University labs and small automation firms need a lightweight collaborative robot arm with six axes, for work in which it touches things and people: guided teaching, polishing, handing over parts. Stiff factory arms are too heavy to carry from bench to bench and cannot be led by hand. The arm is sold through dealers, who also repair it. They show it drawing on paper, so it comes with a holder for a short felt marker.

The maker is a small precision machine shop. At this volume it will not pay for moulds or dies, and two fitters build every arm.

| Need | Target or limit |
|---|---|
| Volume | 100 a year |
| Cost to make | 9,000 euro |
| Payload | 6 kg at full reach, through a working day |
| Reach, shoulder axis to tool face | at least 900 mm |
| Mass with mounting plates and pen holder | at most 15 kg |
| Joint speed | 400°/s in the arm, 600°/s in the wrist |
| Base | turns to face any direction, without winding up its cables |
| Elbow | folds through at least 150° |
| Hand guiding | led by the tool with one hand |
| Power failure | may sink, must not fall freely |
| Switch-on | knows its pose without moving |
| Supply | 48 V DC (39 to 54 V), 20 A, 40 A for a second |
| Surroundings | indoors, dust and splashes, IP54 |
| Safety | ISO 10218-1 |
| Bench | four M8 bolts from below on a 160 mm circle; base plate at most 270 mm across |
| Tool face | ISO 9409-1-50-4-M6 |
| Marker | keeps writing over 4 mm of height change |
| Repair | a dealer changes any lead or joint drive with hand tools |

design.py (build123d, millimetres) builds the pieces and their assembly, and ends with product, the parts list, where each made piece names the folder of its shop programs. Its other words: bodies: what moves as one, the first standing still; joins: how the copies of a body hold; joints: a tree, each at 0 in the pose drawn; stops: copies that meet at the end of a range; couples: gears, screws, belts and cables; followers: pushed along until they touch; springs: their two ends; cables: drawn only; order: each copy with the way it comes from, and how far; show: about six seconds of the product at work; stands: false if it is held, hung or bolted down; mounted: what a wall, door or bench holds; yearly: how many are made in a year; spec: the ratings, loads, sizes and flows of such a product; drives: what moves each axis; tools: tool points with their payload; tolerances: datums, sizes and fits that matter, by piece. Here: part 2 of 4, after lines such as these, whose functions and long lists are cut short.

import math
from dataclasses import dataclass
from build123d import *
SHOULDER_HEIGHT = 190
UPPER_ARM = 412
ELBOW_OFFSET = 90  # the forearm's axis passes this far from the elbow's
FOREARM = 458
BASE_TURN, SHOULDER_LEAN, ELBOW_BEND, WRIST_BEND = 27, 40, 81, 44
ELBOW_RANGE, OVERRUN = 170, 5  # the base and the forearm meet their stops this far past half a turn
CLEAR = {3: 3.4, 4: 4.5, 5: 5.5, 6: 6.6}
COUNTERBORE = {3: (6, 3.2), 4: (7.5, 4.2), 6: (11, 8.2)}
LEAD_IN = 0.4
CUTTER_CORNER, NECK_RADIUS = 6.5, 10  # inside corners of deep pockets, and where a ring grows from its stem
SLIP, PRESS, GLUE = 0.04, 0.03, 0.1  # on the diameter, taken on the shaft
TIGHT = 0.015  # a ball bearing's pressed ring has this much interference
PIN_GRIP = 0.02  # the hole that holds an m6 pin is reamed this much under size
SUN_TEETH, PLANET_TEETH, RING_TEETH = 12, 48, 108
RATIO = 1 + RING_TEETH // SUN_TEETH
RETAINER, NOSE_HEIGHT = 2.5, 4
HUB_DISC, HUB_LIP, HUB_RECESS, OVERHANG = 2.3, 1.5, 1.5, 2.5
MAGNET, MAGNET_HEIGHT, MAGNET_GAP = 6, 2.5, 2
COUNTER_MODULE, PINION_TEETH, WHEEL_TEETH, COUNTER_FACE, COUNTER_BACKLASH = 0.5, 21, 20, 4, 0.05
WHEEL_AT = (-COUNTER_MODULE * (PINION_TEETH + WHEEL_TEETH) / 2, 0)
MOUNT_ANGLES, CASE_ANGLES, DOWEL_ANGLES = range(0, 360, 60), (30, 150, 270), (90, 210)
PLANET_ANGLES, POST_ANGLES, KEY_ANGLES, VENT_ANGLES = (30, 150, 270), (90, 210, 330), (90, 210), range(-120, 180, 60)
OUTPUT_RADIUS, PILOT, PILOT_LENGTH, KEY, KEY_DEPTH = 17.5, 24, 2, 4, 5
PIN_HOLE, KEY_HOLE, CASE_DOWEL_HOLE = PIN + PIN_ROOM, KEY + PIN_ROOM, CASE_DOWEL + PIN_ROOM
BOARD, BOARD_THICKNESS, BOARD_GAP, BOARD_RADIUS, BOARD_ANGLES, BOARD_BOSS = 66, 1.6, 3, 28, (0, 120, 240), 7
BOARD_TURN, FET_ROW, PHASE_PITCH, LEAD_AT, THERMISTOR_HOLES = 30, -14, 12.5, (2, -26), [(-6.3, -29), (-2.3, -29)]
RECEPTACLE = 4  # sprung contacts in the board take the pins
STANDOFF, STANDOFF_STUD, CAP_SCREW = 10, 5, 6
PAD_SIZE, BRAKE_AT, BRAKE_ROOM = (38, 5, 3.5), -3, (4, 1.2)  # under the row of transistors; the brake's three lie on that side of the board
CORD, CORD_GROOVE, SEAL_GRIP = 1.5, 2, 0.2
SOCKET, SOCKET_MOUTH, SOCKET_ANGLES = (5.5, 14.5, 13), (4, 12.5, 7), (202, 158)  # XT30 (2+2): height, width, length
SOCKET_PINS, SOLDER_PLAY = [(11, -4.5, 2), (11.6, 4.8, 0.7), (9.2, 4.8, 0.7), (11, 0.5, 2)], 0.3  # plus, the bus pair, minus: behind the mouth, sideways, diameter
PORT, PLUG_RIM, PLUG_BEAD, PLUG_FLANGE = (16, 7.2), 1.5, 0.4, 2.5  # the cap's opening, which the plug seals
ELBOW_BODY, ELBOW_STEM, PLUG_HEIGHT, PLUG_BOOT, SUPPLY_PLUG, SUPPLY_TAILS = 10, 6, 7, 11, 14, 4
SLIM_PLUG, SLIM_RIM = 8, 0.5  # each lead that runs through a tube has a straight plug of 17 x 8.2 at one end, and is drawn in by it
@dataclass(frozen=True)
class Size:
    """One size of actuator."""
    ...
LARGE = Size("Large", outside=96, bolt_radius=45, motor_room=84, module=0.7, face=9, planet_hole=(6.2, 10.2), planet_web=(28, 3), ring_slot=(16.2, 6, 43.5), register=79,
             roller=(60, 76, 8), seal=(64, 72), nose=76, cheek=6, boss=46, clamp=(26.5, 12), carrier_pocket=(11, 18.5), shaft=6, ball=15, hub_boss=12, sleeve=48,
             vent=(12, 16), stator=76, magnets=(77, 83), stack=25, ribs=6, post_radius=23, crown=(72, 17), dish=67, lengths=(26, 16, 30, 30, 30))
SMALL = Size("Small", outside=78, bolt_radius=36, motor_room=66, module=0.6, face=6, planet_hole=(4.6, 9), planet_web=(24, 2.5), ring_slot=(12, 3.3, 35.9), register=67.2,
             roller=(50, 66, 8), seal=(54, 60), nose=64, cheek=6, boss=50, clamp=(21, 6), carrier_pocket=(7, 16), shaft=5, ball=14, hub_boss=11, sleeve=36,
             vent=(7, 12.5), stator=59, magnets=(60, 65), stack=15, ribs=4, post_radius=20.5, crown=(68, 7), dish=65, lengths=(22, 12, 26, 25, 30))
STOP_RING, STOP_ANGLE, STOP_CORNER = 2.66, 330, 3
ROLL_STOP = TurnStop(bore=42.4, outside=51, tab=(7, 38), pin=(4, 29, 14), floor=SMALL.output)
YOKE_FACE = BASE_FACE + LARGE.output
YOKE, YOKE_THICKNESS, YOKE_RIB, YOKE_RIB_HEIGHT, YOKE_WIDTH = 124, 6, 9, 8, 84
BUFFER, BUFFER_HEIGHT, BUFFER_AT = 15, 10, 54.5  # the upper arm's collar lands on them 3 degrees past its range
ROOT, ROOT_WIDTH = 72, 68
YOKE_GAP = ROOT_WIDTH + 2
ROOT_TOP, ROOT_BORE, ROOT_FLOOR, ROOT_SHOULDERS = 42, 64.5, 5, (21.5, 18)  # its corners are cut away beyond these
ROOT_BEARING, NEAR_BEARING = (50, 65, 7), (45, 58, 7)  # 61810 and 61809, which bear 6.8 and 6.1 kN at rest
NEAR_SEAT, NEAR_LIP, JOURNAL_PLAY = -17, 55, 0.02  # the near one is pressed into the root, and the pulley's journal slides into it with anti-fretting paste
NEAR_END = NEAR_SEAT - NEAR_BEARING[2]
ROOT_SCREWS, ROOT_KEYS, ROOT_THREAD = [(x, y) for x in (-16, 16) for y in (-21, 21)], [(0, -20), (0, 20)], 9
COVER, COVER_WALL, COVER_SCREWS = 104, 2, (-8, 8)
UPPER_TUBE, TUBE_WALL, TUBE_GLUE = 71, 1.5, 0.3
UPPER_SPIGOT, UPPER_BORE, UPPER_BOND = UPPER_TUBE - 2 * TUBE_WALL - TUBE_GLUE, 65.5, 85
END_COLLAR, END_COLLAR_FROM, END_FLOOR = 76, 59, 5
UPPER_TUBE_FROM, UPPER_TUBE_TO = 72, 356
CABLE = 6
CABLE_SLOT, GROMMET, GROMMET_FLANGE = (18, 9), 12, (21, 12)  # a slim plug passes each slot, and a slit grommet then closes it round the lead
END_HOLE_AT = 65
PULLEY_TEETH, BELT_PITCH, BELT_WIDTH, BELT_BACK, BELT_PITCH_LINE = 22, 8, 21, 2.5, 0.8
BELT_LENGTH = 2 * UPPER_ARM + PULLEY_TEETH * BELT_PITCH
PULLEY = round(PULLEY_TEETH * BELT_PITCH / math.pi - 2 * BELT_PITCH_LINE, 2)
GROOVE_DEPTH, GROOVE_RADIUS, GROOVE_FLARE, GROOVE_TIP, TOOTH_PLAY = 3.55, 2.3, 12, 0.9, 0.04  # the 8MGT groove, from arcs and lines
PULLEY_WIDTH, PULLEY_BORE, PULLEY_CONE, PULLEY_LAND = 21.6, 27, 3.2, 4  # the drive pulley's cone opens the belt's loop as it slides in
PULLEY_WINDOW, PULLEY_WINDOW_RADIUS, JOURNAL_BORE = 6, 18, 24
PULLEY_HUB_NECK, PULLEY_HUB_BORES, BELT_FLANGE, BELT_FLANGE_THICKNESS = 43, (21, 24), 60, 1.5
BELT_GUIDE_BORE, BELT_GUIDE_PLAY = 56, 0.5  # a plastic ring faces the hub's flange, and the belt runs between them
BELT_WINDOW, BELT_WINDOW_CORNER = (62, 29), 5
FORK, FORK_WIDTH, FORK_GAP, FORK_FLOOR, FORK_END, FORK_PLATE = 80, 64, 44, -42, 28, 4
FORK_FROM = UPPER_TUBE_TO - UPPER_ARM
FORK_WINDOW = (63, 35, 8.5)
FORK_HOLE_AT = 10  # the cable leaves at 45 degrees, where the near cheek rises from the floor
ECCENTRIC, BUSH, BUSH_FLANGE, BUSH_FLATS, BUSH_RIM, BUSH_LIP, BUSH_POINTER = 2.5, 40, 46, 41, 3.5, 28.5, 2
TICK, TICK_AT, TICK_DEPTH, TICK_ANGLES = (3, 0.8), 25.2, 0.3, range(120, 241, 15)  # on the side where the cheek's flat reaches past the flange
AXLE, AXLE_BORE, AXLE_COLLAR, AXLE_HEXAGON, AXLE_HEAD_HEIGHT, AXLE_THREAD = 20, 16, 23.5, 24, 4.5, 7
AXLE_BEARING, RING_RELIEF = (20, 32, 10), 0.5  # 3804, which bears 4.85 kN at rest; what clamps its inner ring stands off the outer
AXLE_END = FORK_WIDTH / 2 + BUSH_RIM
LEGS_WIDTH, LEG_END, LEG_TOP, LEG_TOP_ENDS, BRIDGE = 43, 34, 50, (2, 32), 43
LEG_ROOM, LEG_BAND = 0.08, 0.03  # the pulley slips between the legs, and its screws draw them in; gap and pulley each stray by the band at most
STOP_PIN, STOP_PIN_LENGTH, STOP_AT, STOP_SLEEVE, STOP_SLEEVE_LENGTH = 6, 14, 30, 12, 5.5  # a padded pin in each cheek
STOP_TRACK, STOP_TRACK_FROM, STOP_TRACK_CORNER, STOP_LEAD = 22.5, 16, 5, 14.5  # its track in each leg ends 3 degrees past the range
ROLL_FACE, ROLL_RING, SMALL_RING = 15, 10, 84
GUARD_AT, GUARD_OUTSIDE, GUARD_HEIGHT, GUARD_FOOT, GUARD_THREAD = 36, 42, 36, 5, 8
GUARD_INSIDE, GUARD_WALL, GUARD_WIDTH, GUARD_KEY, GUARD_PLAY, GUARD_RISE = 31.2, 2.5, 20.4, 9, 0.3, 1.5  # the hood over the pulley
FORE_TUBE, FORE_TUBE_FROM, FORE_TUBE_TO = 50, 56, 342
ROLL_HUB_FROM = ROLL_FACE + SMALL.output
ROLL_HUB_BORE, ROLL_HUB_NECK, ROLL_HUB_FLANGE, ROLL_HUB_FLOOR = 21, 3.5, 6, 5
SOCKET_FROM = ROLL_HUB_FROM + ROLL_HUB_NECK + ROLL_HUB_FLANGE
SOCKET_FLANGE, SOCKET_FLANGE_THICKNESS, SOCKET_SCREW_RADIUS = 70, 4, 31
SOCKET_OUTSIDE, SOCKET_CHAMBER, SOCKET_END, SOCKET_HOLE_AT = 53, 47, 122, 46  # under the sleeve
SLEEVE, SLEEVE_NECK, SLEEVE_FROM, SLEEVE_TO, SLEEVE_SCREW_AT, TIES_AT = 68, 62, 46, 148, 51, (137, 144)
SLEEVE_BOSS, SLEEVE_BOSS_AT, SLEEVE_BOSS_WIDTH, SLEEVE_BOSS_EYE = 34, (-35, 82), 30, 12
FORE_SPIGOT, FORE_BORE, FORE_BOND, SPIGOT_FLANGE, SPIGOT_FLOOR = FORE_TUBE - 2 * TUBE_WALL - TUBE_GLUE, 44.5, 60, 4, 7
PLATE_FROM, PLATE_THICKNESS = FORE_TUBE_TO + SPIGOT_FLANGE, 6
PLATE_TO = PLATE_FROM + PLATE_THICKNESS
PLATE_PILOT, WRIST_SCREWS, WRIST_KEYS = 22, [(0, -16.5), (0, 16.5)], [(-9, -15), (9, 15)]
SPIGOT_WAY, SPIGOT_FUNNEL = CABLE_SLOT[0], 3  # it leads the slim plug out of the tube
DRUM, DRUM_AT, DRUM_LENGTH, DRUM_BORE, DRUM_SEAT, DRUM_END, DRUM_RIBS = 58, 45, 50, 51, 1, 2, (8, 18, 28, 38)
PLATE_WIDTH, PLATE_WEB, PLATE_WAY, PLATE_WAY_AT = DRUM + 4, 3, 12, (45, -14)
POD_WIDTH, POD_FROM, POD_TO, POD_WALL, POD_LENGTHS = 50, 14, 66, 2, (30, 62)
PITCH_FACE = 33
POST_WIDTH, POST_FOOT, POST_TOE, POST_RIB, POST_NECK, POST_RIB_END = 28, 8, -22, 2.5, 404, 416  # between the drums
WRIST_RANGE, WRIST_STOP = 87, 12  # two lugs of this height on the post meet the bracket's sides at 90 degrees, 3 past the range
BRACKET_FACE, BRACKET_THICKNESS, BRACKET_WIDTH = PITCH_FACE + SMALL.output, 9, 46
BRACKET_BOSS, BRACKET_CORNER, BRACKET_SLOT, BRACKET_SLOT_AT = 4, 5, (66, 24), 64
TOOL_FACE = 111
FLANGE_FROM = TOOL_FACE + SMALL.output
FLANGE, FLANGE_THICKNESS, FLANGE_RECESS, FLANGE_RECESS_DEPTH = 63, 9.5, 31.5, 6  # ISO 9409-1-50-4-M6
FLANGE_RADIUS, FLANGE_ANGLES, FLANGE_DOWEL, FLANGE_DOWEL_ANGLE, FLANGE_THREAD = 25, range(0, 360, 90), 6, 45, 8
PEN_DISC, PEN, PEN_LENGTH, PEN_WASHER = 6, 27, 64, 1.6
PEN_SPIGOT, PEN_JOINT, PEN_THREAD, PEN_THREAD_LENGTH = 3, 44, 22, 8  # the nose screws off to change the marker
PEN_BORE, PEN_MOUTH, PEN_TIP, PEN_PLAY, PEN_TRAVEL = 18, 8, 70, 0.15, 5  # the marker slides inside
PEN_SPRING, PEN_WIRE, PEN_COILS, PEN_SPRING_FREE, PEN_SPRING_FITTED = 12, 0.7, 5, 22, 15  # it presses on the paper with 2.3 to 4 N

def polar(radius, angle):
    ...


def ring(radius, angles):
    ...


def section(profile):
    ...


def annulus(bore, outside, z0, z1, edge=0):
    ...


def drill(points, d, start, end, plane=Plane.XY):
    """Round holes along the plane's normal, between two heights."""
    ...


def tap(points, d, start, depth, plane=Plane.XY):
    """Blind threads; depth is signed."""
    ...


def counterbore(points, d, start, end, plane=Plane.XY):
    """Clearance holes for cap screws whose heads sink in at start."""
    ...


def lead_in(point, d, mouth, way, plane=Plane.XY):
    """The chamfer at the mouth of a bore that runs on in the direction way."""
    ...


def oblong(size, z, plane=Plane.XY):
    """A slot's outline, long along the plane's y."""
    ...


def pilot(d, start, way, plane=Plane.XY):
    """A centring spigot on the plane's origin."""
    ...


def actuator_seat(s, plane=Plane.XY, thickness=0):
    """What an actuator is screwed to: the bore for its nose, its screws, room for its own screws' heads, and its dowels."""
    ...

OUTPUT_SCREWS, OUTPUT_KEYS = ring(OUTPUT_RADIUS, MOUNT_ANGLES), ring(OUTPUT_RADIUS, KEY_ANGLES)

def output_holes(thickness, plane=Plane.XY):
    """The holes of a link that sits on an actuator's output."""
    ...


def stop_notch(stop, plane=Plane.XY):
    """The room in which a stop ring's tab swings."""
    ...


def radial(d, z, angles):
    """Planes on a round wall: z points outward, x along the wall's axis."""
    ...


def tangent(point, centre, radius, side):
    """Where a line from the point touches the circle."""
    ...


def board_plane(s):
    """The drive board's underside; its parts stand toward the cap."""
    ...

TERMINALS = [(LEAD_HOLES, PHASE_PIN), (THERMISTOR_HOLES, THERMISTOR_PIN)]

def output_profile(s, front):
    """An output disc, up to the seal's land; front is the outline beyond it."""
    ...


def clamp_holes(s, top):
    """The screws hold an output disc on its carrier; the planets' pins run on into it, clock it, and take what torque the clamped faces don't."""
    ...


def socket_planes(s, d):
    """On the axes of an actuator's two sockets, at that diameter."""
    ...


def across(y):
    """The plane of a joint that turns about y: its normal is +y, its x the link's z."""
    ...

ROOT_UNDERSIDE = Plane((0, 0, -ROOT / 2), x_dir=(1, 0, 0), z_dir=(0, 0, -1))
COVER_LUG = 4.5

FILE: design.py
def make_shoulder_cover():
    half, width = ROOT / 2 + 0.3, ROOT_WIDTH - 2
    with BuildPart() as part:
        with BuildSketch(across(-width / 2)):
            Circle(COVER / 2)
        extrude(amount=width)
        chamfer(part.edges().filter_by(GeomType.CIRCLE), 1.5)
        with BuildSketch(across(-width / 2 + COVER_WALL)):
            Circle(COVER / 2 - COVER_WALL)
        extrude(amount=width - 2 * COVER_WALL, mode=Mode.SUBTRACT)
        for y in COVER_SCREWS:
            with Locations((0, y, -COVER / 2 + 1)):
                Cylinder(5.5, COVER / 2 - 1 - ROOT / 2, align=(Align.CENTER, Align.CENTER, Align.MIN))
        for y in (-width / 2, width / 2 - COVER_WALL):
            drill([(0, 0)], 2 * half, y, y + COVER_WALL, across(0))
        with BuildSketch(across(-width / 2)):
            Rectangle(COVER, 2 * half, align=(Align.MIN, Align.CENTER))
        extrude(amount=width, mode=Mode.SUBTRACT)
        drill([(0, y) for y in COVER_SCREWS], CLEAR[3], 0, COVER / 2, ROOT_UNDERSIDE)
        drill([(0, y) for y in COVER_SCREWS], 6.5, COVER_LUG, COVER / 2, ROOT_UNDERSIDE)
    return part.part


PULLEY_HUB_LENGTH = (ROOT_WIDTH - PULLEY_WIDTH) / 2
PULLEY_SEAT, PULLEY_LENGTH = PULLEY_WIDTH + PULLEY_CONE, PULLEY_WIDTH / 2 - NEAR_END  # of the drive pulley: under its screws' heads, and over its journal
PULLEY_WINDOWS = ring(PULLEY_WINDOW_RADIUS, [a for a in range(30, 360, 60) if a not in KEY_ANGLES])


def pulley_hub_profile():
    top, journal, neck, seat = PULLEY_HUB_LENGTH, (ROOT_BEARING[0] + TIGHT) / 2, PULLEY_HUB_NECK / 2, 1 + ROOT_BEARING[2]
    pilot_in, pilot_out, narrow, wide = (PILOT - SLIP) / 2, (PULLEY_BORE - SLIP) / 2, *(d / 2 for d in PULLEY_HUB_BORES)
    return [(narrow, -PILOT_LENGTH), (pilot_in, -PILOT_LENGTH, LEAD_IN), (pilot_in, 0), (journal, 0, LEAD_IN), (journal, seat), (journal + 1.5, seat), (journal + 1.5, seat + 1.5),
            (neck, seat + 1.5), (neck, top - BELT_FLANGE_THICKNESS), (BELT_FLANGE / 2, top - BELT_FLANGE_THICKNESS), (BELT_FLANGE / 2, top, 0.6), (pilot_out, top),
            (pilot_out, top + PILOT_LENGTH, LEAD_IN), (wide, top + PILOT_LENGTH), (wide, PILOT_LENGTH), (narrow, PILOT_LENGTH)]


def make_pulley_hub():
    with BuildPart() as part:
        revolve(section(pulley_hub_profile()), Axis.Z)
        output_holes(PULLEY_HUB_LENGTH)
    return part.part


def drive_pulley_profile():
    """The journal is smaller than the grooves' roots, so it passes through the belt's loop."""
    r, bore, journal, narrow = PULLEY / 2, PULLEY_BORE / 2, (NEAR_BEARING[0] - JOURNAL_PLAY) / 2, JOURNAL_BORE / 2
    return [(bore, 0, LEAD_IN), (r, 0), (r, PULLEY_WIDTH), (r - GROOVE_DEPTH - 0.5, PULLEY_SEAT), (journal, PULLEY_SEAT), (journal, PULLEY_LENGTH, 0.6),
            (narrow, PULLEY_LENGTH, LEAD_IN), (narrow, PULLEY_WIDTH), (bore, PULLEY_WIDTH)]


def elbow_pulley_profile():
    r, bore = PULLEY / 2, PULLEY_BORE / 2
    return [(AXLE / 2, 0, LEAD_IN), (r, 0, 0.6), (r, PULLEY_WIDTH, 0.6), (bore, PULLEY_WIDTH), (bore, PULLEY_LAND + 4), (AXLE / 2, PULLEY_LAND)]


def belt_tooth(play, height):
    """Five points of a groove, or less the play of a tooth: round at the bottom, flared up to that height over the pulley's rim, which is x = 0."""
    radius, centre = GROOVE_RADIUS - play, GROOVE_RADIUS - GROOVE_DEPTH
    x, y = polar(radius, 90 + GROOVE_FLARE)
    mouth = y + (height - centre - x) * math.tan(math.radians(GROOVE_FLARE))
    return [(height, -mouth), (centre + x, -y), (centre - radius, 0), (centre + x, y), (height, mouth)]


def tooth_outline(teeth):
    """The face inside a closed row of such teeth."""
    edges = []
    for (a, b, c, d, e), after in zip(teeth, [*teeth[1:], teeth[0]]):
        edges += [Edge.make_line(a, b), Edge.make_three_point_arc(b, c, d), Edge.make_line(d, e), Edge.make_line(e, after[0])]
    return Face(Wire(edges))


def make_pulley(profile):
    groove = tooth_outline([belt_tooth(0, 1)])
    with BuildSketch() as teeth:
        Circle(PULLEY / 2)
        with PolarLocations(PULLEY / 2, PULLEY_TEETH):
            add(groove, mode=Mode.SUBTRACT)
        fillet([v for v in teeth.vertices() if math.hypot(v.X, v.Y) > PULLEY / 2 - 0.01], GROOVE_TIP)
    with BuildPart() as part:
        extrude(teeth.sketch, PULLEY_LENGTH)
        revolve(section(profile), Axis.Z, mode=Mode.INTERSECT)
        output_holes(PULLEY_LENGTH)
        drill(OUTPUT_SCREWS, COUNTERBORE[4][0], PULLEY_SEAT, PULLEY_LENGTH)
        drill(PULLEY_WINDOWS, PULLEY_WINDOW, 0, PULLEY_LENGTH)
    return part.part


def guide_profile():
    """It also covers the near bearing's outer ring."""
    return annulus(BELT_GUIDE_BORE, ROOT_BORE + GLUE, 0, -NEAR_SEAT - PULLEY_WIDTH / 2 - BELT_GUIDE_PLAY, LEAD_IN)


def make_belt_guide():
    with BuildPart() as part:
        revolve(section(guide_profile()), Axis.Z)
    return part.part


# ---------------------------------------------------------------- upper arm and elbow
def tube_end_profile():
    barrel, collar, spigot, bore, top = ROOT_WIDTH / 2, END_COLLAR / 2, UPPER_SPIGOT / 2, UPPER_BORE / 2, UPPER_TUBE_FROM + UPPER_BOND
    return [(0, ROOT_TOP), (barrel, ROOT_TOP, LEAD_IN), (barrel, END_COLLAR_FROM), (collar, END_COLLAR_FROM, 1), (collar, UPPER_TUBE_FROM, 1), (spigot, UPPER_TUBE_FROM),
            (spigot, top, 0.6), (bore, top, LEAD_IN), (bore, ROOT_TOP + END_FLOOR), (0, ROOT_TOP + END_FLOOR)]


END_HOLE = radial(END_COLLAR, END_HOLE_AT, [-90])[0]


def make_tube_end():
    with BuildPart() as part:
        revolve(section(tube_end_profile()), Axis.Z)
        with BuildSketch(Plane.XY.offset(ROOT_TOP)):
            RectangleRounded(*BELT_WINDOW, BELT_WINDOW_CORNER)
        extrude(amount=END_FLOOR, mode=Mode.SUBTRACT)
        drill(ROOT_SCREWS, CLEAR[5], ROOT_TOP, ROOT_TOP + END_FLOOR)
        drill(ROOT_KEYS, KEY_HOLE, ROOT_TOP, ROOT_TOP + END_FLOOR)
        extrude(oblong(CABLE_SLOT, 1, END_HOLE), -GROMMET, mode=Mode.SUBTRACT)
    return part.part


def fork_profile():
    r, spigot, bore, end = FORK / 2, UPPER_SPIGOT / 2, UPPER_BORE / 2, FORK_FROM - UPPER_BOND
    return [(0, FORK_FLOOR - FORK_PLATE), (bore, FORK_FLOOR - FORK_PLATE), (bore, end, LEAD_IN), (spigot, end, 0.6), (spigot, FORK_FROM), (r, FORK_FROM, 1), (r, FORK_END), (0, FORK_END)]


FORK_HOLE = Plane((FORK_HOLE_AT, -FORK_WIDTH / 2, FORK_FLOOR), x_dir=(0, 1, 1), z_dir=(0, -1, 1)).offset(GROMMET_FLANGE[1] / 2)
GUARD_SCREWS = [(-GUARD_AT, 0), (GUARD_AT, 0)]
BUSH_SCREWS = [(y, 0) for y in (-(FORK_WIDTH + FORK_GAP) / 4, (FORK_WIDTH + FORK_GAP) / 4)]


def bush_plane(side, y):
    return Plane((ECCENTRIC, side * y, 0), x_dir=(1, 0, 0), z_dir=(0, side, 0))


def make_elbow_fork():
    with BuildPart() as part:
        revolve(section(fork_profile()), Axis.Z)
        with BuildSketch(Plane.XZ):
            with Locations((0, FORK_FLOOR)):
                Rectangle(FORK, FORK, align=(Align.CENTER, Align.MIN))
            with Locations((ECCENTRIC, 0)):
                Circle(FORK_END, mode=Mode.SUBTRACT)
            left, right = (-FORK / 2, FORK_FLOOR), (FORK / 2, FORK_FLOOR)
            Polygon(left, right, tangent(right, (ECCENTRIC, 0), FORK_END, 1), tangent(left, (ECCENTRIC, 0), FORK_END, -1), align=None, mode=Mode.SUBTRACT)
        extrude(amount=FORK, both=True, mode=Mode.SUBTRACT)
        with BuildSketch(Plane.XY.offset(FORK_FLOOR)):
            Rectangle(FORK, FORK_GAP)
            with GridLocations(0, 2 * FORK_WIDTH, 1, 2):
                Rectangle(FORK, FORK_WIDTH)
        extrude(amount=FORK, mode=Mode.SUBTRACT)
        with BuildSketch(Plane.XY.offset(FORK_FLOOR)):
            RectangleRounded(*FORK_WINDOW)
        extrude(amount=-FORK_PLATE - 1, mode=Mode.SUBTRACT)
        drill([(ECCENTRIC, 0)], BUSH, -FORK, FORK, Plane.XZ)
        for side in (-1, 1):
            lead_in((ECCENTRIC, 0), BUSH, side * FORK_WIDTH / 2, -side, Plane.XZ)
        extrude(oblong(CABLE_SLOT, 0, FORK_HOLE), -2 * GROMMET, mode=Mode.SUBTRACT)
        tap(GUARD_SCREWS, 3, FORK_FLOOR, -GUARD_THREAD)
        drill(BUSH_SCREWS, 4, 0, FORK, Plane.YZ)
        drill([(0, -STOP_AT)], STOP_PIN - PIN_GRIP, -FORK, FORK, Plane.XZ)
        with BuildSketch(*(bush_plane(side, FORK_WIDTH / 2) for side in (-1, 1))):
            with PolarLocations(TICK_AT, len(TICK_ANGLES), TICK_ANGLES.start, len(TICK_ANGLES) * TICK_ANGLES.step):
                SlotOverall(*TICK)
        extrude(amount=-TICK_DEPTH, mode=Mode.SUBTRACT)
    return part.part


BUSH_LENGTH = AXLE_END - FORK_GAP / 2


def bush_profile():
    r = (BUSH - SLIP) / 2
    return [(0, -BUSH_LENGTH), (r, -BUSH_LENGTH, LEAD_IN), (r, -BUSH_RIM), (BUSH_FLANGE / 2, -BUSH_RIM), (BUSH_FLANGE / 2, 0, 0.8), (0, 0)]


def make_eccentric_bush():
    with BuildPart() as part:
        revolve(section(bush_profile()), Axis.Z)
        centre = (-ECCENTRIC, 0)
        drill([centre], BUSH_LIP, -BUSH_LENGTH, 0)
        drill([centre], AXLE_BEARING[1] - TIGHT, -AXLE_BEARING[2], 0)
        lead_in(centre, AXLE_BEARING[1] - TIGHT, 0, -1)
        with BuildSketch():
            with GridLocations(0, BUSH_FLATS + BUSH_FLANGE, 1, 2):
                Rectangle(BUSH_FLANGE, BUSH_FLANGE)
        extrude(amount=-BUSH_RIM, mode=Mode.SUBTRACT)
        drill([(-BUSH_FLANGE / 2, 0)], BUSH_POINTER, -BUSH_RIM, 0)
    return part.part


def axle_profile():
    r, head, end, relief = (AXLE - 0.02) / 2, -AXLE_END - AXLE_HEAD_HEIGHT, AXLE_END + AXLE_THREAD, AXLE_END - 1.5
    corners, under = AXLE_HEXAGON * 0.56, -AXLE_END - RING_RELIEF
    return [(AXLE_BORE / 2, head, LEAD_IN), (corners, head, 0.6), (corners, under), (AXLE_COLLAR / 2, under), (AXLE_COLLAR / 2, -AXLE_END), (r, -AXLE_END), (r, relief),
            (r - 0.8, relief), (r - 0.8, relief + 2), (r, relief + 2), (r, end, 0.8), (AXLE_BORE / 2, end, LEAD_IN)]


def make_elbow_axle():
    with BuildPart() as part:
        revolve(section(axle_profile()), Axis.Z)
        with BuildSketch(Plane.XY.offset(-AXLE_END)):
            Circle(AXLE_HEXAGON)
            RegularPolygon(AXLE_HEXAGON / 2, 6, major_radius=False, mode=Mode.SUBTRACT)
        extrude(amount=-AXLE_HEAD_HEIGHT, mode=Mode.SUBTRACT)
    return part.part


def spacer_profile():
    """The bush's lip centres it until the axle is in."""
    bore, r, length = (AXLE + 0.1) / 2, (BUSH_LIP - 0.5) / 2, AXLE_END - AXLE_BEARING[2] - LEGS_WIDTH / 2
    return [(bore, 0, LEAD_IN), (AXLE_COLLAR / 2, 0), (AXLE_COLLAR / 2, RING_RELIEF), (r, RING_RELIEF, 0.3), (r, length, 0.3), (bore, length, LEAD_IN)]


def make_axle_spacer():
    with BuildPart() as part:
        revolve(section(spacer_profile()), Axis.Z)
    return part.part


ROLL_SEAT = Plane((ELBOW_OFFSET, 0, ROLL_FACE), x_dir=(-1, 0, 0), z_dir=(0, 0, 1))
LEG_GAP = PULLEY_WIDTH + LEG_ROOM


def make_elbow_bracket():
    with BuildPart() as part:
        with BuildSketch(Plane.XZ):
            Circle(LEG_END)
            back, front = [(LEG_TOP, z) for z in LEG_TOP_ENDS]
            Polygon(back, front, tangent(front, (0, 0), LEG_END, 1), tangent(back, (0, 0), LEG_END, -1), align=None)
        extrude(amount=LEGS_WIDTH / 2, both=True)
        with BuildSketch():
            with Locations((BRIDGE, 0)):
                RectangleRounded(4 * LEG_END, LEG_GAP, CUTTER_CORNER, align=(Align.MAX, Align.CENTER))
        extrude(amount=2 * LEG_END, both=True, mode=Mode.SUBTRACT)
        with BuildSketch(Plane.XY.offset(ROLL_FACE)) as paddle:
            with Locations((ELBOW_OFFSET, 0)):
                Circle(SMALL_RING / 2)
            half = LEGS_WIDTH / 2
            x, y = tangent((LEG_TOP, half), (ELBOW_OFFSET, 0), SMALL_RING / 2, -1)
            Polygon((x, y), (LEG_TOP, half), (BRIDGE, half), (BRIDGE, -half), (LEG_TOP, -half), (x, -y), align=None)
            fillet([v for v in paddle.vertices() if abs(v.X - LEG_TOP) < 0.01], NECK_RADIUS)
        extrude(amount=ROLL_RING)
        actuator_seat(SMALL, ROLL_SEAT, ROLL_RING)
        extrude(stop_notch(ROLL_STOP, ROLL_SEAT), ROLL_RING, dir=(0, 0, 1), mode=Mode.SUBTRACT)
        with BuildSketch(Plane.XZ) as track:
            Polygon((0, 0), *ring(3 * LEG_END, (270 - ELBOW_RANGE - STOP_LEAD, 180, 270 + STOP_LEAD)), align=None)
            Circle(STOP_TRACK, mode=Mode.SUBTRACT)
            fillet([v for v in track.vertices() if math.hypot(v.X, v.Y) < LEG_END], STOP_TRACK_CORNER)
        for side in (-1, 1):
            extrude(Pos(0, side * STOP_TRACK_FROM, 0) * track.sketch, LEGS_WIDTH, dir=(0, side, 0), mode=Mode.SUBTRACT)
        drill([(0, 0)], AXLE, -LEGS_WIDTH, LEGS_WIDTH, across(0))
        lead_in((0, 0), AXLE, -LEGS_WIDTH / 2, 1, across(0))
        counterbore(OUTPUT_SCREWS, 4, -LEGS_WIDTH / 2, 0, across(0))
        drill(OUTPUT_SCREWS, 4, 0, LEGS_WIDTH, across(0))
        drill(OUTPUT_KEYS, KEY - PIN_GRIP, -LEGS_WIDTH, LEGS_WIDTH, across(0))
    return part.part


def make_belt_guard():
    """Half of the hood over the elbow's pulley. It passes under the bracket's bridge, and its foot is keyed between the fork's cheeks."""
    axle, hood = GUARD_RISE - FORK_FLOOR, GUARD_INSIDE + GUARD_WALL
    with BuildPart() as part:
        with BuildSketch(Plane.XZ):
            with Locations((0, axle)):
                Circle(hood)
                Circle(GUARD_INSIDE, mode=Mode.SUBTRACT)
            with Locations((GUARD_PLAY, axle)):
                Rectangle(hood, hood, align=Align.MIN, mode=Mode.INTERSECT)
            Polygon((GUARD_INSIDE, 0), (FORK / 2, 0), (GUARD_OUTSIDE, 8), (GUARD_OUTSIDE - 4, GUARD_HEIGHT - 6), (hood, GUARD_HEIGHT), (hood, axle), (GUARD_INSIDE, axle), align=None)
        extrude(amount=GUARD_WIDTH / 2, both=True)
        with BuildSketch():
            Circle(FORK / 2)
            with Locations((GUARD_INSIDE, 0)):
                Rectangle(FORK, FORK_GAP - 2 * GUARD_PLAY, align=(Align.MIN, Align.CENTER), mode=Mode.INTERSECT)
        extrude(amount=GUARD_KEY)
        drill(GUARD_SCREWS[1:], CLEAR[3], 0, GUARD_FOOT)
        drill(GUARD_SCREWS[1:], 6.5, GUARD_FOOT, axle + hood)
    return part.part


# ---------------------------------------------------------------- forearm and wrist
SOCKET_SCREWS, ROLL_PIN = ring(SOCKET_SCREW_RADIUS, MOUNT_ANGLES), polar(ROLL_STOP.pin[1], STOP_ANGLE)
SLEEVE_SCREWS, SOCKET_HOLE = radial(SOCKET_OUTSIDE, SLEEVE_SCREW_AT, (-90, 90)), radial(SOCKET_OUTSIDE, SOCKET_HOLE_AT, [0])[0]
ROLL_OUTPUT = Plane.XY.offset(ROLL_HUB_FROM)


def roll_hub_profile():
    bore, pilot_in, neck, r, pilot_out = ROLL_HUB_BORE / 2, (PILOT - SLIP) / 2, ROLL_STOP.bore / 2 - 0.2, SOCKET_FLANGE / 2, (SOCKET_CHAMBER - SLIP) / 2
    end, under, top = ROLL_HUB_FROM - PILOT_LENGTH, ROLL_HUB_FROM + ROLL_HUB_NECK, SOCKET_FROM + PILOT_LENGTH
    return [(bore, end), (pilot_in, end, LEAD_IN), (pilot_in, ROLL_HUB_FROM), (neck, ROLL_HUB_FROM, LEAD_IN), (neck, under - 0.5), (ROLL_STOP.outside / 2, under - 0.5),
            (ROLL_STOP.outside / 2, under), (r, under, LEAD_IN), (r, SOCKET_FROM, LEAD_IN), (pilot_out, SOCKET_FROM), (pilot_out, top, LEAD_IN), (pilot_out - 2, top),
            (pilot_out - 2, ROLL_HUB_FROM + ROLL_HUB_FLOOR + 3), (bore, ROLL_HUB_FROM + ROLL_HUB_FLOOR + 3)]


def make_roll_hub():
    """It stays on the roll actuator; the bonded forearm is drawn against its flange by six screws from outside."""
    with BuildPart() as part:
        revolve(section(roll_hub_profile()), Axis.Z)
        drill(OUTPUT_SCREWS, CLEAR[4], 0, ROLL_HUB_FLOOR, ROLL_OUTPUT)
        drill(OUTPUT_SCREWS, COUNTERBORE[4][0], ROLL_HUB_FLOOR, SOCKET_FROM, ROLL_OUTPUT)
        drill(OUTPUT_KEYS, KEY_HOLE, 0, SOCKET_FROM, ROLL_OUTPUT)
        drill(SOCKET_SCREWS, 4, ROLL_HUB_FROM, SOCKET_FROM)
        drill([ROLL_PIN], ROLL_STOP.pin[0] - PIN_GRIP, ROLL_HUB_FROM, SOCKET_FROM)
    return part.part


def socket_profile():
    r, flange, seat, chamber, neck = SOCKET_OUTSIDE / 2, SOCKET_FLANGE / 2, (FORE_TUBE + TUBE_GLUE) / 2, SOCKET_CHAMBER / 2, SOCKET_FROM + SOCKET_FLANGE_THICKNESS
    return [(chamber, SOCKET_FROM, LEAD_IN), (flange, SOCKET_FROM, LEAD_IN), (flange, neck, LEAD_IN), (r, neck), (r, SOCKET_END, LEAD_IN), (seat, SOCKET_END, 0.6),
            (seat, FORE_TUBE_FROM), (chamber, FORE_TUBE_FROM)]


def make_forearm_socket():
    with BuildPart() as part:
        revolve(section(socket_profile()), Axis.Z)
        drill(SOCKET_SCREWS, CLEAR[4], SOCKET_FROM, SOCKET_FROM + SOCKET_FLANGE_THICKNESS)
        drill([ROLL_PIN], ROLL_STOP.pin[0], SOCKET_FROM, SOCKET_FROM + SOCKET_FLANGE_THICKNESS)
        extrude(oblong(CABLE_SLOT, 1, SOCKET_HOLE), -GROMMET, mode=Mode.SUBTRACT)
        for plane in SLEEVE_SCREWS:
            drill([(0, 0)], 3, -6, 1, plane)
    return part.part

def make_cable_sleeve():
    r, bore, neck = SLEEVE / 2, SOCKET_OUTSIDE / 2 + 0.2, SLEEVE_NECK / 2
    with BuildPart() as part:
        revolve(section([(bore, SLEEVE_FROM), (r - 2, SLEEVE_FROM, 1), (r - 2, 58), (r, 62), (r, 84), (r - 2, 86), (r - 2, 98), (r, 100), (r, 130), (neck, 133), (neck, SLEEVE_TO, 1),
                         (FORE_TUBE / 2 + 0.4, SLEEVE_TO), (FORE_TUBE / 2 + 0.4, SLEEVE_TO - 3), (neck - 2, SLEEVE_TO - 3), (neck - 2, 132), (r - 2, 129), (r - 2, 101),
                         (r - 3.8, 99), (r - 3.8, 85), (r - 2, 83), (r - 2, 63), (bore, 57)]), Axis.Z)
        for x, z, length in ((1, 94, 22), (-1, 122, 16)):
            with BuildSketch(Plane((x * (r - 3.5), 0, z), x_dir=(0, 0, 1), z_dir=(x, 0, 0))):
                RectangleRounded(length, 16, 4)
            extrude(amount=10)
            drill([(x * (r + 2.5), z)], 4.5, -r, r, Plane.XZ)
        with BuildPart() as boss:
            with BuildSketch(Plane.XZ):
                with Locations(SLEEVE_BOSS_AT):
                    Circle(SLEEVE_BOSS / 2)
            extrude(amount=SLEEVE_BOSS_WIDTH / 2, both=True)
            chamfer(boss.edges().filter_by(GeomType.CIRCLE), 1.5)
            drill([SLEEVE_BOSS_AT], SLEEVE_BOSS - 4, 2 - SLEEVE_BOSS_WIDTH / 2, SLEEVE_BOSS_WIDTH / 2 - 2, Plane.XZ)
            drill([(SLEEVE_BOSS_AT[0] - 6, SLEEVE_BOSS_AT[1])], SLEEVE_BOSS_EYE, -r, r, Plane.XZ)
            drill([(0, 0)], SLEEVE - 6, SLEEVE_FROM, SLEEVE_TO)
        extrude(oblong([d + 2 for d in GROMMET_FLANGE], 8, SOCKET_HOLE), -GROMMET, mode=Mode.SUBTRACT)
        for plane in SLEEVE_SCREWS:
            drill([(0, 0)], CLEAR[3], -1, 2, plane)
            drill([(0, 0)], 6.5, 2, 8, plane)
    return part.part


def spigot_profile():
    r, bore, boss, end, floor = FORE_SPIGOT / 2, FORE_BORE / 2, (PLATE_PILOT - SLIP) / 2, FORE_TUBE_TO - FORE_BOND, PLATE_FROM - SPIGOT_FLOOR
    return [(bore, end, 0.3), (r, end, 0.5), (r, FORE_TUBE_TO), (FORE_TUBE / 2, FORE_TUBE_TO), (FORE_TUBE / 2, PLATE_FROM, LEAD_IN), (boss, PLATE_FROM),
            (boss, PLATE_FROM + PILOT_LENGTH, LEAD_IN), (SPIGOT_WAY / 2, PLATE_FROM + PILOT_LENGTH, LEAD_IN), (SPIGOT_WAY / 2, floor, SPIGOT_FUNNEL), (bore, floor)]


def make_wrist_spigot():
    with BuildPart() as part:
        revolve(section(spigot_profile()), Axis.Z)
        drill(WRIST_SCREWS, 5, PLATE_FROM - SPIGOT_FLOOR, PLATE_FROM)
        drill(WRIST_KEYS, KEY - PIN_GRIP, PLATE_FROM - SPIGOT_FLOOR, PLATE_FROM)
    return part.part


DRUM_CENTRES = [(-DRUM_AT, 0), (DRUM_AT, 0)]
PLATE_WAYS = [(x * PLATE_WAY_AT[0], x * PLATE_WAY_AT[1]) for x in (-1, 1)]


def make_wrist_plate():
    with BuildPart() as part:
        with BuildSketch():
            SlotCenterToCenter(2 * DRUM_AT, PLATE_WIDTH)
        extrude(amount=PLATE_THICKNESS)
        drill([(0, 0)], PLATE_PILOT, 0, PLATE_THICKNESS)
        lead_in((0, 0), PLATE_PILOT, 0, 1)
        lead_in((0, 0), PLATE_PILOT, PLATE_THICKNESS, -1)
        drill(DRUM_CENTRES, DRUM + 0.2, PLATE_THICKNESS - DRUM_SEAT, PLATE_THICKNESS)
        drill(DRUM_CENTRES, DRUM_BORE, PLATE_WEB, PLATE_THICKNESS)
        drill(DRUM_CENTRES, CLEAR[4], 0, PLATE_THICKNESS)
        drill(WRIST_SCREWS, CLEAR[5], 0, PLATE_THICKNESS)
        drill(WRIST_KEYS, KEY_HOLE, 0, PLATE_THICKNESS)
        drill(PLATE_WAYS, PLATE_WAY, 0, PLATE_THICKNESS)
    return part.part


def drum_profile():
    r, top, ribs = DRUM / 2, DRUM_LENGTH + DRUM_SEAT, []
    for z in DRUM_RIBS:
        ribs += [(r, z - 3.5), (r - 2.4, z - 3.5), (r - 2.4, z + 3.5), (r, z + 3.5)]
    return [(DRUM_BORE / 2, 0, LEAD_IN), (r, 0, LEAD_IN), *ribs, (r, top, 3), (0, top), (0, top - DRUM_END), (DRUM_BORE / 2 - 2, top - DRUM_END), (DRUM_BORE / 2, top - DRUM_END - 2)]


def make_cooling_drum():
    """A ribbed can that sheds the wrist's heat, which the carbon tube can't take away."""
    with BuildPart() as part:
        revolve(section(drum_profile()), Axis.Z)
        drill([(0, 0)], CLEAR[4], 0, DRUM_LENGTH + DRUM_SEAT)
    return part.part


def make_pod(length):
    """A hood behind the wrist plate, saddled on the tube; it is open toward the plate, at z = 0."""
    middle, depth = (POD_FROM + POD_TO) / 2, POD_TO - POD_FROM
    with BuildPart() as part:
        with Locations((middle, 0, 0)):
            Box(depth, POD_WIDTH, length, align=(Align.CENTER, Align.CENTER, Align.MAX))
        fillet([e for e in part.edges() if e.center().Z < -1], 12)
        drill([(0, 0)], FORE_TUBE + 1, -length, 0)
        with BuildPart(mode=Mode.SUBTRACT) as room:
            with Locations((middle, 0, 0)):
                Box(depth - 2 * POD_WALL, POD_WIDTH - 2 * POD_WALL, length - POD_WALL, align=(Align.CENTER, Align.CENTER, Align.MAX))
            fillet([e for e in room.edges() if e.center().Z < -1], 12 - POD_WALL)
            drill([(0, 0)], FORE_TUBE + 1 + 2 * POD_WALL, -length, 0)
        with Locations((DRUM_AT, 0, 0)):
            Cylinder(5, length - 1, align=(Align.CENTER, Align.CENTER, Align.MAX))
        drill([(DRUM_AT, 0)], 5, -8, 0)
        drill([(DRUM_AT, 0)], 4.5, -12, 0)
    return part.part


PITCH_SEAT = Plane((0, PITCH_FACE, FOREARM), x_dir=(0, 0, 1), z_dir=(0, 1, 0))


def make_wrist_post():
    top = PLATE_TO + POST_FOOT
    with BuildPart() as part:
        with BuildSketch(PITCH_SEAT) as paddle:
            Circle(SMALL_RING / 2)
            heel, neck = PLATE_TO - FOREARM, (POST_NECK - FOREARM, POST_WIDTH / 2)
            x, y = tangent(neck, (0, 0), SMALL_RING / 2, -1)
            Polygon((x, y), neck, (heel, neck[1]), (heel, -neck[1]), (neck[0], -neck[1]), (x, -y), align=None)
            fillet([v for v in paddle.vertices() if abs(v.X - neck[0]) < 0.01], NECK_RADIUS)
        extrude(amount=SMALL.cheek)
        with BuildSketch(Plane.YZ):
            Polygon((POST_TOE, PLATE_TO), (PITCH_FACE, PLATE_TO), (PITCH_FACE, POST_RIB_END), (0, POST_RIB_END), (POST_TOE, top), align=None)
        extrude(amount=POST_WIDTH / 2, both=True)
        with BuildSketch(Plane.XZ.offset(-PITCH_FACE)):
            with Locations((0, top)):
                RectangleRounded(POST_WIDTH - 2 * POST_RIB, SMALL_RING, CUTTER_CORNER, align=(Align.CENTER, Align.MIN))
        extrude(amount=PITCH_FACE - POST_TOE, mode=Mode.SUBTRACT)
        pilot(PLATE_PILOT, PLATE_TO, -1)
        extrude(oblong(CABLE_SLOT, top), -GROMMET, mode=Mode.SUBTRACT)
        drill(WRIST_SCREWS, CLEAR[5], PLATE_TO, top)
        drill(WRIST_KEYS, KEY_HOLE, PLATE_TO, PLATE_TO + KEY_DEPTH + 1)
        actuator_seat(SMALL, PITCH_SEAT)
        with BuildSketch(PITCH_SEAT.offset(SMALL.cheek)):  # the stop's lugs, between the screws
            Circle(SMALL_RING / 2)
            with Locations((-BRACKET_WIDTH / 2, 0)):
                Rectangle(2 * SMALL_RING, 2 * SMALL_RING, align=(Align.MIN, Align.CENTER), mode=Mode.SUBTRACT)
            Rectangle(2 * SMALL_RING, BRACKET_WIDTH, mode=Mode.SUBTRACT)
        extrude(amount=WRIST_STOP)
    return part.part


TOOL_SEAT = Plane((0, 0, TOOL_FACE), x_dir=(0, 1, 0), z_dir=(0, 0, 1))


def make_wrist_bracket():
    top, inside = TOOL_FACE + SMALL.cheek, BRACKET_FACE + BRACKET_BOSS
    outside, half = inside + BRACKET_THICKNESS, BRACKET_WIDTH / 2
    with BuildPart() as part:
        with BuildSketch(across(inside)):
            Circle(half)
            Rectangle(top, BRACKET_WIDTH, align=(Align.MIN, Align.CENTER))
            with Locations((BRACKET_SLOT_AT, 0)):
                SlotOverall(*BRACKET_SLOT, mode=Mode.SUBTRACT)
        extrude(amount=BRACKET_THICKNESS)
        with BuildSketch(across(BRACKET_FACE)):
            Circle(half)
        extrude(amount=BRACKET_BOSS)
        with BuildSketch(Plane.XY.offset(TOOL_FACE)):
            Circle(SMALL_RING / 2)
            x, y = tangent((half, outside), (0, 0), SMALL_RING / 2, -1)
            Polygon((x, y), (half, outside), (-half, outside), (-x, y), align=None)
        extrude(amount=SMALL.cheek)
        with BuildSketch(Plane.YZ):
            with Locations((inside, TOOL_FACE)):
                Rectangle(BRACKET_CORNER, BRACKET_CORNER, align=Align.MAX)
            with Locations((inside - BRACKET_CORNER, TOOL_FACE - BRACKET_CORNER)):
                Circle(BRACKET_CORNER, mode=Mode.SUBTRACT)
        extrude(amount=half, both=True)
        pilot(PILOT, 0, -1, across(BRACKET_FACE))
        counterbore(OUTPUT_SCREWS, 4, outside, BRACKET_FACE, across(0))
        drill(OUTPUT_KEYS, KEY_HOLE, BRACKET_FACE, outside, across(0))
        actuator_seat(SMALL, TOOL_SEAT)
    return part.part


FLANGE_FACE = SMALL.output + FLANGE_THICKNESS
FLANGE_SCREWS, FLANGE_PIN = ring(FLANGE_RADIUS, FLANGE_ANGLES), [polar(FLANGE_RADIUS, FLANGE_DOWEL_ANGLE)]


def flange_profile():
    under, floor = NOSE_HEIGHT + 0.6, FLANGE_FACE - FLANGE_RECESS_DEPTH
    return output_profile(SMALL, [(SMALL.seal[0] / 2, under), (FLANGE / 2, under, LEAD_IN), (FLANGE / 2, FLANGE_FACE, 0.6), (FLANGE_RECESS / 2, FLANGE_FACE, LEAD_IN),
                                  (FLANGE_RECESS / 2, floor), (PILOT / 2, floor)])


def make_tool_flange():
    """The last actuator's output disc."""
    with BuildPart() as part:
        revolve(section(flange_profile()), Axis.Z)
        clamp_holes(SMALL, FLANGE_FACE)
        tap(FLANGE_SCREWS, 6, FLANGE_FACE, -FLANGE_THREAD)
        drill(FLANGE_PIN, FLANGE_DOWEL, FLANGE_FACE, FLANGE_FACE - FLANGE_THREAD)
    return part.part


SPRING_SEAT = 2 - PEN_SPIGOT
MARKER_BACK = SPRING_SEAT + PEN_SPRING_FITTED
MARKER_CONE = (PEN_LENGTH - 7, PEN_LENGTH - 2)


def pen_holder_profile():
    spigot, disc, r, neck, end, stop = (FLANGE_RECESS - GLUE) / 2, FLANGE / 2 + 0.5, PEN / 2, PEN_THREAD / 2, PEN_JOINT + PEN_THREAD_LENGTH, MARKER_BACK - PEN_TRAVEL
    return [(PEN_MOUTH / 2, -PEN_SPIGOT), (spigot, -PEN_SPIGOT, 0.6), (spigot, 0), (disc, 0, LEAD_IN), (disc, PEN_DISC, 1), (r + 2, PEN_DISC), (r, PEN_DISC + 2), (r, PEN_JOINT), (neck - 0.7, PEN_JOINT),
            (neck - 0.7, PEN_JOINT + 2), (neck, PEN_JOINT + 2), (neck, end, 0.7), (PEN_BORE / 2, end, LEAD_IN), (PEN_BORE / 2, stop), (PEN_SPRING / 2 + 0.5, stop),
            (PEN_SPRING / 2 + 0.5, SPRING_SEAT), (PEN_MOUTH / 2, SPRING_SEAT)]


def make_pen_holder():
    with BuildPart() as part:
        revolve(section(pen_holder_profile()), Axis.Z)
        drill(FLANGE_SCREWS, CLEAR[6], 0, PEN_DISC)
    return part.part


def pen_nose_profile(thread=PEN_THREAD):
    r, core, end = PEN / 2, (PEN_THREAD - 1) / 2, PEN_JOINT + PEN_THREAD_LENGTH + 2
    return [(thread / 2, PEN_JOINT), (r, PEN_JOINT), (r, PEN_LENGTH - 4), -4, (r - 4, PEN_LENGTH), (PEN_MOUTH / 2, PEN_LENGTH), (PEN_MOUTH / 2, MARKER_CONE[1]), (PEN_BORE / 2, MARKER_CONE[0]),
            (PEN_BORE / 2, end + 2), (core, end + 2), *([(core, end), (thread / 2, end)] if thread == PEN_THREAD else [])]


def make_pen_nose():
    with BuildPart() as part:
        revolve(section(pen_nose_profile()), Axis.Z)
    return part.part


def make_pen_spring():
    return make_ring(PEN_SPRING - 2 * PEN_WIRE, PEN_SPRING, 0, PEN_SPRING_FITTED)


# ---------------------------------------------------------------- bought parts
def make_ring(bore, outside, z0, z1, edge=0):
    with BuildPart() as part:
        revolve(section(annulus(bore, outside, z0, z1, edge)), Axis.Z)
    return part.part


def make_races(bore, outside, width, z=0, share=0.32):
    """Inner and outer ring of a rolling bearing."""
    split = round(bore + share * (outside - bore), 1)
    return make_ring(bore, split, z, z + width, 0.2), make_ring(split + 0.1, outside, z, z + width, 0.2)


def make_floating_races(bore, outside, width):
    """A deep-groove bearing with one ring that is held by its balls alone."""
    rings = make_races(bore, outside, width)
    track, ball = rings[0].bounding_box().max.X, width / 4
    with BuildPart() as inner:
        add(rings[0])
        with Locations((0, 0, width / 2)):
            Torus(track, ball)  # the row of balls
    with BuildPart() as outer:
        add(rings[1])
        with Locations((0, 0, width / 2)):
            Torus(track, ball + 0.05, mode=Mode.SUBTRACT)
    return inner.part, outer.part


def make_pin(d, length):
    return make_ring(0, d, 0, length, 0.3)


def make_screw(d, length, button=False):
    """ISO 4762, or ISO 7380."""
    head, key = {3: 5.5, 4: 7, 5: 8.5, 6: 10}[d], {3: 2.5, 4: 3, 5: 4, 6: 5}[d]
    height, crown = d, [(head / 2, 0), (head / 2, d, d / 10), (0, d)]
    if button:
        head, height, key = 1.9 * d, 0.55 * d, {3: 2, 4: 2.5, 6: 4}[d]
        crown = [(head / 2, 0), (head / 2, d / 12), -d * 0.8, (key * 0.62, height), (0, height)]
    with BuildPart() as part:
        revolve(section([(0, -length), (d / 2, -length, d / 10), (d / 2, 0), *crown]), Axis.Z)
        with BuildSketch(Plane.XY.offset(height)):
            RegularPolygon(key / 2, 6, major_radius=False)
        extrude(amount=-0.55 * height, mode=Mode.SUBTRACT)
    return part.part


def make_buffer():
    """A rubber cylinder on a stud."""
    with BuildPart() as part:
        revolve(section([(0, -YOKE_THICKNESS), (2, -YOKE_THICKNESS, 0.4), (2, 0), (BUFFER / 2, 0), (BUFFER / 2, BUFFER_HEIGHT, 0.5), (0, BUFFER_HEIGHT)]), Axis.Z)
    return part.part


def make_set_screw(d, length):
    with BuildPart() as part:
        revolve(section([(0, -length), (d / 2, -length, 0.45), (d / 2, 0), (0, 0)]), Axis.Z)
        with BuildSketch():
            RegularPolygon(d / 4, 6, major_radius=False)
        extrude(amount=-2.5, mode=Mode.SUBTRACT)
    return part.part


def make_stator(s):
    """The slotted stack with its coils' end turns, and the moulded carrier of its five terminal pins."""
    bore, r, slots = s.sleeve / 2, s.stator / 2, 24
    with BuildPart() as part:
        revolve(section(annulus(s.sleeve, s.stator, s.stack_back, s.stack_front)), Axis.Z)
        with BuildSketch(Plane.XY.offset(s.stack_back - OVERHANG)):
            with PolarLocations((bore + r + 1) / 2, slots):
                Rectangle(r - bore - 4, 2 * math.pi * (bore + 2.5) / slots - 0.6)
        extrude(amount=s.stack + 2 * OVERHANG)
        plane, coils = board_plane(s), s.back - s.stack_back + OVERHANG
        with BuildSketch(plane.offset(coils)):
            Circle(BOARD / 2 - 1)
            Circle(bore + 2, mode=Mode.SUBTRACT)
            Polygon((0, 0), *ring(BOARD, (240, 307)), align=None, mode=Mode.INTERSECT)
        extrude(amount=-1)
        for holes, (pin, _, post, _) in TERMINALS:
            for hole in holes:
                place = Plane(plane.location * Pos(*hole))
                shape = section([(0, coils - 1), (post / 2, coils - 1), (post / 2, -1), (pin / 2, -1), (pin / 2, RECEPTACLE, 0.3), (0, RECEPTACLE)])
                revolve(place.location * shape, Axis(place.origin, place.z_dir))
    return part.part


def make_receptacle(pin, hole, *_):
    r = (hole - GLUE) / 2
    with BuildPart() as part:
        revolve(section([(pin / 2, -0.6, 0.3), (r + 0.3, -0.6), (r + 0.3, 0), (r, 0), (r, RECEPTACLE), (pin / 2, RECEPTACLE)]), Axis.Z)
    return part.part


def make_standoff():
    with BuildPart() as part:
        with BuildSketch():
            RegularPolygon(2.5, 6, major_radius=False)
        extrude(amount=STANDOFF)
        Cylinder(1.5, STANDOFF_STUD + 1, align=(Align.CENTER, Align.CENTER, Align.MAX))
        drill([(0, 0)], 3, STANDOFF - 7, STANDOFF)
    return part.part


def make_o_ring(s):
    with BuildPart() as part:
        Torus((s.cord_bore + CORD) / 2, CORD / 2)
    return part.part


def make_gap_pad():
    """It is soft, and is drawn with the dents that the brake's transistors make in it."""
    with BuildPart() as part:
        Box(*PAD_SIZE, align=(Align.CENTER, Align.CENTER, Align.MIN))
        with Locations((BRAKE_AT, 0, PAD_SIZE[2])):
            with GridLocations(PHASE_PITCH, 0, 3, 1):
                Box(BRAKE_ROOM[0], PAD_SIZE[1], BRAKE_ROOM[1], align=(Align.CENTER, Align.CENTER, Align.MAX), mode=Mode.SUBTRACT)
    return part.part


def keyed_mouth(z, play):
    with BuildSketch(Plane.XY.offset(z)) as sketch:
        Rectangle(SOCKET_MOUTH[0] - play, SOCKET_MOUTH[1] - play)
        chamfer(sketch.vertices().group_by(Axis.Y)[0], 1.2)
    return sketch.sketch


def make_socket():
    """It lies on the board, which is toward +x; its mouth is z = 0."""
    with BuildPart() as part:
        Box(*SOCKET, align=(Align.CENTER, Align.CENTER, Align.MAX))
        extrude(keyed_mouth(0, 0), -SOCKET_MOUTH[2], mode=Mode.SUBTRACT)
        for behind, side, d in SOCKET_PINS:
            with BuildSketch(Plane.YZ.offset(SOCKET[0] / 2)):
                with Locations((side, -behind)):
                    Circle(d / 2)
            extrude(amount=BOARD_THICKNESS + 0.8)
    return part.part


def make_plug(s, height=PLUG_FLANGE, elbow=True, rim=PLUG_RIM):
    """Its soft overmoulding fills the cap's opening, and a bead snaps in behind the wall; the cap's outside is z = 0."""
    mouth, axis = (BOARD - s.outside) / 2, [(0, -s.outside / 2)]
    with BuildPart() as bead:
        with BuildSketch():
            SlotOverall(*(d + 2 * PLUG_BEAD for d in PORT), rotation=90)
        extrude(amount=mouth)
        with Locations(Pos(0, *axis[0]) * Rot(0, 90, 0)):
            Cylinder(s.cap_bore / 2, PORT[0], mode=Mode.INTERSECT)
        drill(axis, s.cap_bore - 2, -PORT[0], PORT[0], Plane.YZ)
    with BuildPart() as part:
        with BuildSketch(Plane.XY.offset(height)):
            SlotOverall(*(d + 2 * rim for d in PORT), rotation=90)
        extrude(amount=-height - 3)
        drill(axis, s.outside, -PORT[0], PORT[0], Plane.YZ)
        with BuildSketch():
            SlotOverall(*(d + 2 * SEAL_GRIP for d in PORT), rotation=90)
        extrude(amount=mouth + 0.1)
        add(bead.part)
        extrude(keyed_mouth(mouth + 0.1, GLUE), 0.5 - SOCKET_MOUTH[2])
        if elbow:
            drill([(0, 0)], ELBOW_STEM, -PLUG_FLANGE, height)
    return part.part


def make_slim_plug(s):
    return make_plug(s, SLIM_PLUG, elbow=False, rim=SLIM_RIM)


def make_plug_elbow():
    """It swivels in the plug; its lead leaves along +x."""
    stem, r, top = (ELBOW_STEM + SEAL_GRIP) / 2, ELBOW_BODY / 2, PLUG_HEIGHT + 5
    with BuildPart() as part:
        revolve(section([(0, -2), (stem, -2, 0.5), (stem, PLUG_FLANGE), (r, PLUG_FLANGE), (r, top, 1.5), (0, top)]), Axis.Z)
        with BuildSketch(Plane.YZ):
            with Locations((0, PLUG_HEIGHT)):
                Circle(CABLE / 2 + 0.8)
        extrude(amount=PLUG_BOOT)
    return part.part


PULLEY_PHASE = (90 + ELBOW_BEND) % (360 / PULLEY_TEETH)  # where the first groove stands on both pulleys


def belt_places():
    """Where each tooth stands: round the elbow's pulley, down one run, round the drive pulley, and up the other."""
    wrap, places = PULLEY_TEETH * BELT_PITCH / 2, []
    for k in range(BELT_LENGTH // BELT_PITCH):
        half, along = divmod(PULLEY_PHASE / 180 * wrap + k * BELT_PITCH, BELT_LENGTH / 2)
        places.append(Rot(0, 0, 180 * half) * Pos(0, UPPER_ARM / 2) * Rot(0, 0, 180 * min(along / wrap, 1)) * Pos(PULLEY / 2, max(along - wrap, 0)))
    return places


def make_belt():
    teeth = [[(place * Pos(p)).position for p in belt_tooth(TOOTH_PLAY, -0.1)] for place in belt_places()]
    with BuildPart() as part:
        with BuildSketch(Plane((0, BELT_WIDTH / 2, UPPER_ARM / 2), x_dir=(1, 0, 0), z_dir=(0, -1, 0))):
            SlotCenterToCenter(UPPER_ARM, PULLEY + 2 * BELT_BACK, rotation=90)
            add(tooth_outline(teeth), mode=Mode.SUBTRACT, clean=False)
        extrude(amount=BELT_WIDTH, clean=False)
    return part.part


def make_axle_nut():
    with BuildPart() as part:
        revolve(section([(AXLE / 2, 0), (AXLE_COLLAR / 2, 0), (AXLE_COLLAR / 2, RING_RELIEF), (14, 1), (14, 6, 0.5), (AXLE / 2, 6)]), Axis.Z)
        with PolarLocations(14, 4):
            Box(3, 4, 20, mode=Mode.SUBTRACT)
    return part.part


def make_grommet():
    """A slit rubber bush that its slot squeezes on to the cable; its flange stands on z = 0."""
    with BuildPart() as part:
        extrude(oblong([d + 3 * SEAL_GRIP for d in CABLE_SLOT], 0), -GROMMET)
        extrude(oblong(GROMMET_FLANGE, 0), 1.5)
        drill([(0, 0)], CABLE, -GROMMET, 1.5)
        ends = part.edges().group_by(Axis.Z)
        chamfer(ends[0] + ends[-1], 0.5)
    return part.part


def make_marker():
    r, nose, (foot, neck) = (PEN_BORE - PEN_PLAY) / 2, (PEN_MOUTH - PEN_PLAY) / 2, MARKER_CONE
    with BuildPart() as part:
        revolve(section([(0, MARKER_BACK), (r, MARKER_BACK, 1), (r, foot + PEN_PLAY / 2), (nose, neck + PEN_PLAY / 2), (nose, PEN_LENGTH + 2), (1, PEN_TIP), (0, PEN_TIP)]), Axis.Z)
    return part.part


def make_shoulder_tie():
    """A cable tie round an actuator and the cable that lies along its -x side."""
    r, cable = LARGE.outside / 2, (-(LARGE.outside + CABLE) / 2, 0)
    with BuildPart() as part:
        with BuildSketch():
            for grown, mode in ((1.2, Mode.ADD), (0, Mode.SUBTRACT)):
                angle = math.degrees(math.acos((r - CABLE / 2) / -cable[0]))
                wide, narrow = (ring(radius + grown, (180 - angle, 180 + angle)) for radius in (r, CABLE / 2))
                Circle(r + grown, mode=mode)
                Polygon(wide[0], *((cable[0] + x, y) for x, y in narrow), wide[1], align=None, mode=mode)
                with Locations(cable):
                    Circle(CABLE / 2 + grown, mode=mode)
        extrude(amount=1.8, both=True)
    return part.part


def make_cable_tie(neck):
    with BuildPart() as part:
        revolve(section(annulus(neck, neck + 3, -1.8, 1.8)), Axis.Z)
        with Locations((0, neck / 2 + 3, 0)):
            Box(6, 4, 5)
    return part.part


# ---------------------------------------------------------------- where the links and actuators stand
BASE = Rot(0, 0, -BASE_TURN)
YOKE_AT = Pos(0, 0, YOKE_FACE)
UPPER = Pos(0, 0, SHOULDER_HEIGHT) * Rot(0, -SHOULDER_LEAN, 0)
FORK_AT = UPPER * Pos(0, 0, UPPER_ARM)
ELBOW = FORK_AT * Rot(0, -ELBOW_BEND, 0)
FORE = ELBOW * Pos(ELBOW_OFFSET, 0, 0)
WRIST = FORE * Pos(0, 0, FOREARM) * Rot(0, -WRIST_BEND, 0)
FLANGE_AT = WRIST * Pos(0, 0, FLANGE_FROM) * Rot(0, 0, FLANGE_DOWEL_ANGLE)
PEN_AT = FLANGE_AT * Pos(0, 0, FLANGE_THICKNESS)
FLIP = Rot(180, 0, 0)
DRIVE_HUB = UPPER * across(ROOT_WIDTH / 2).location * FLIP * Rot(0, 0, PULLEY_PHASE)


@dataclass
class Actuator:
    joint: str
    size: Size
    case: Location
    link: Location  # the face of the link that sits on the output
    fixed: str
    moving: str
    plug_turns: tuple

    def __post_init__(self):
        x = (self.case.inverse() * self.link).x_axis.direction
        turn = math.degrees(math.atan2(x.Y, x.X))
        self.carrier = self.case * Rot(0, 0, turn)
        spin = RATIO * turn + 180 / SUN_TEETH
        self.rotor = self.case * Rot(0, 0, spin)
        self.pinion = self.rotor * Pos(0, 0, self.size.back + MAGNET_GAP)
        self.wheel = self.case * Pos(*WHEEL_AT, self.size.back + MAGNET_GAP) * Rot(0, 0, -spin * PINION_TEETH / WHEEL_TEETH)
        self.pins = [self.carrier * Rot(0, 0, a) * Pos(self.size.orbit, 0, 0) for a in PLANET_ANGLES]
        self.planets = [p * Pos(0, 0, self.size.planet_front - self.size.face) * Rot(0, 0, -turn * RING_TEETH / PLANET_TEETH) for p in self.pins]
        self.sockets, self.ports = ([self.case * p.location for p in socket_planes(self.size, d)] for d in (BOARD, self.size.outside))
        self.elbows = [p * Rot(0, 0, a) for p, a in zip(self.ports, self.plug_turns)]
        self.board = self.case * board_plane(self.size).location


def shoulder_seat(side):
    return Plane((0, side * (YOKE_GAP / 2 + LARGE.cheek), SHOULDER_HEIGHT), x_dir=(0, 0, 1), z_dir=(0, -side, 0)).location
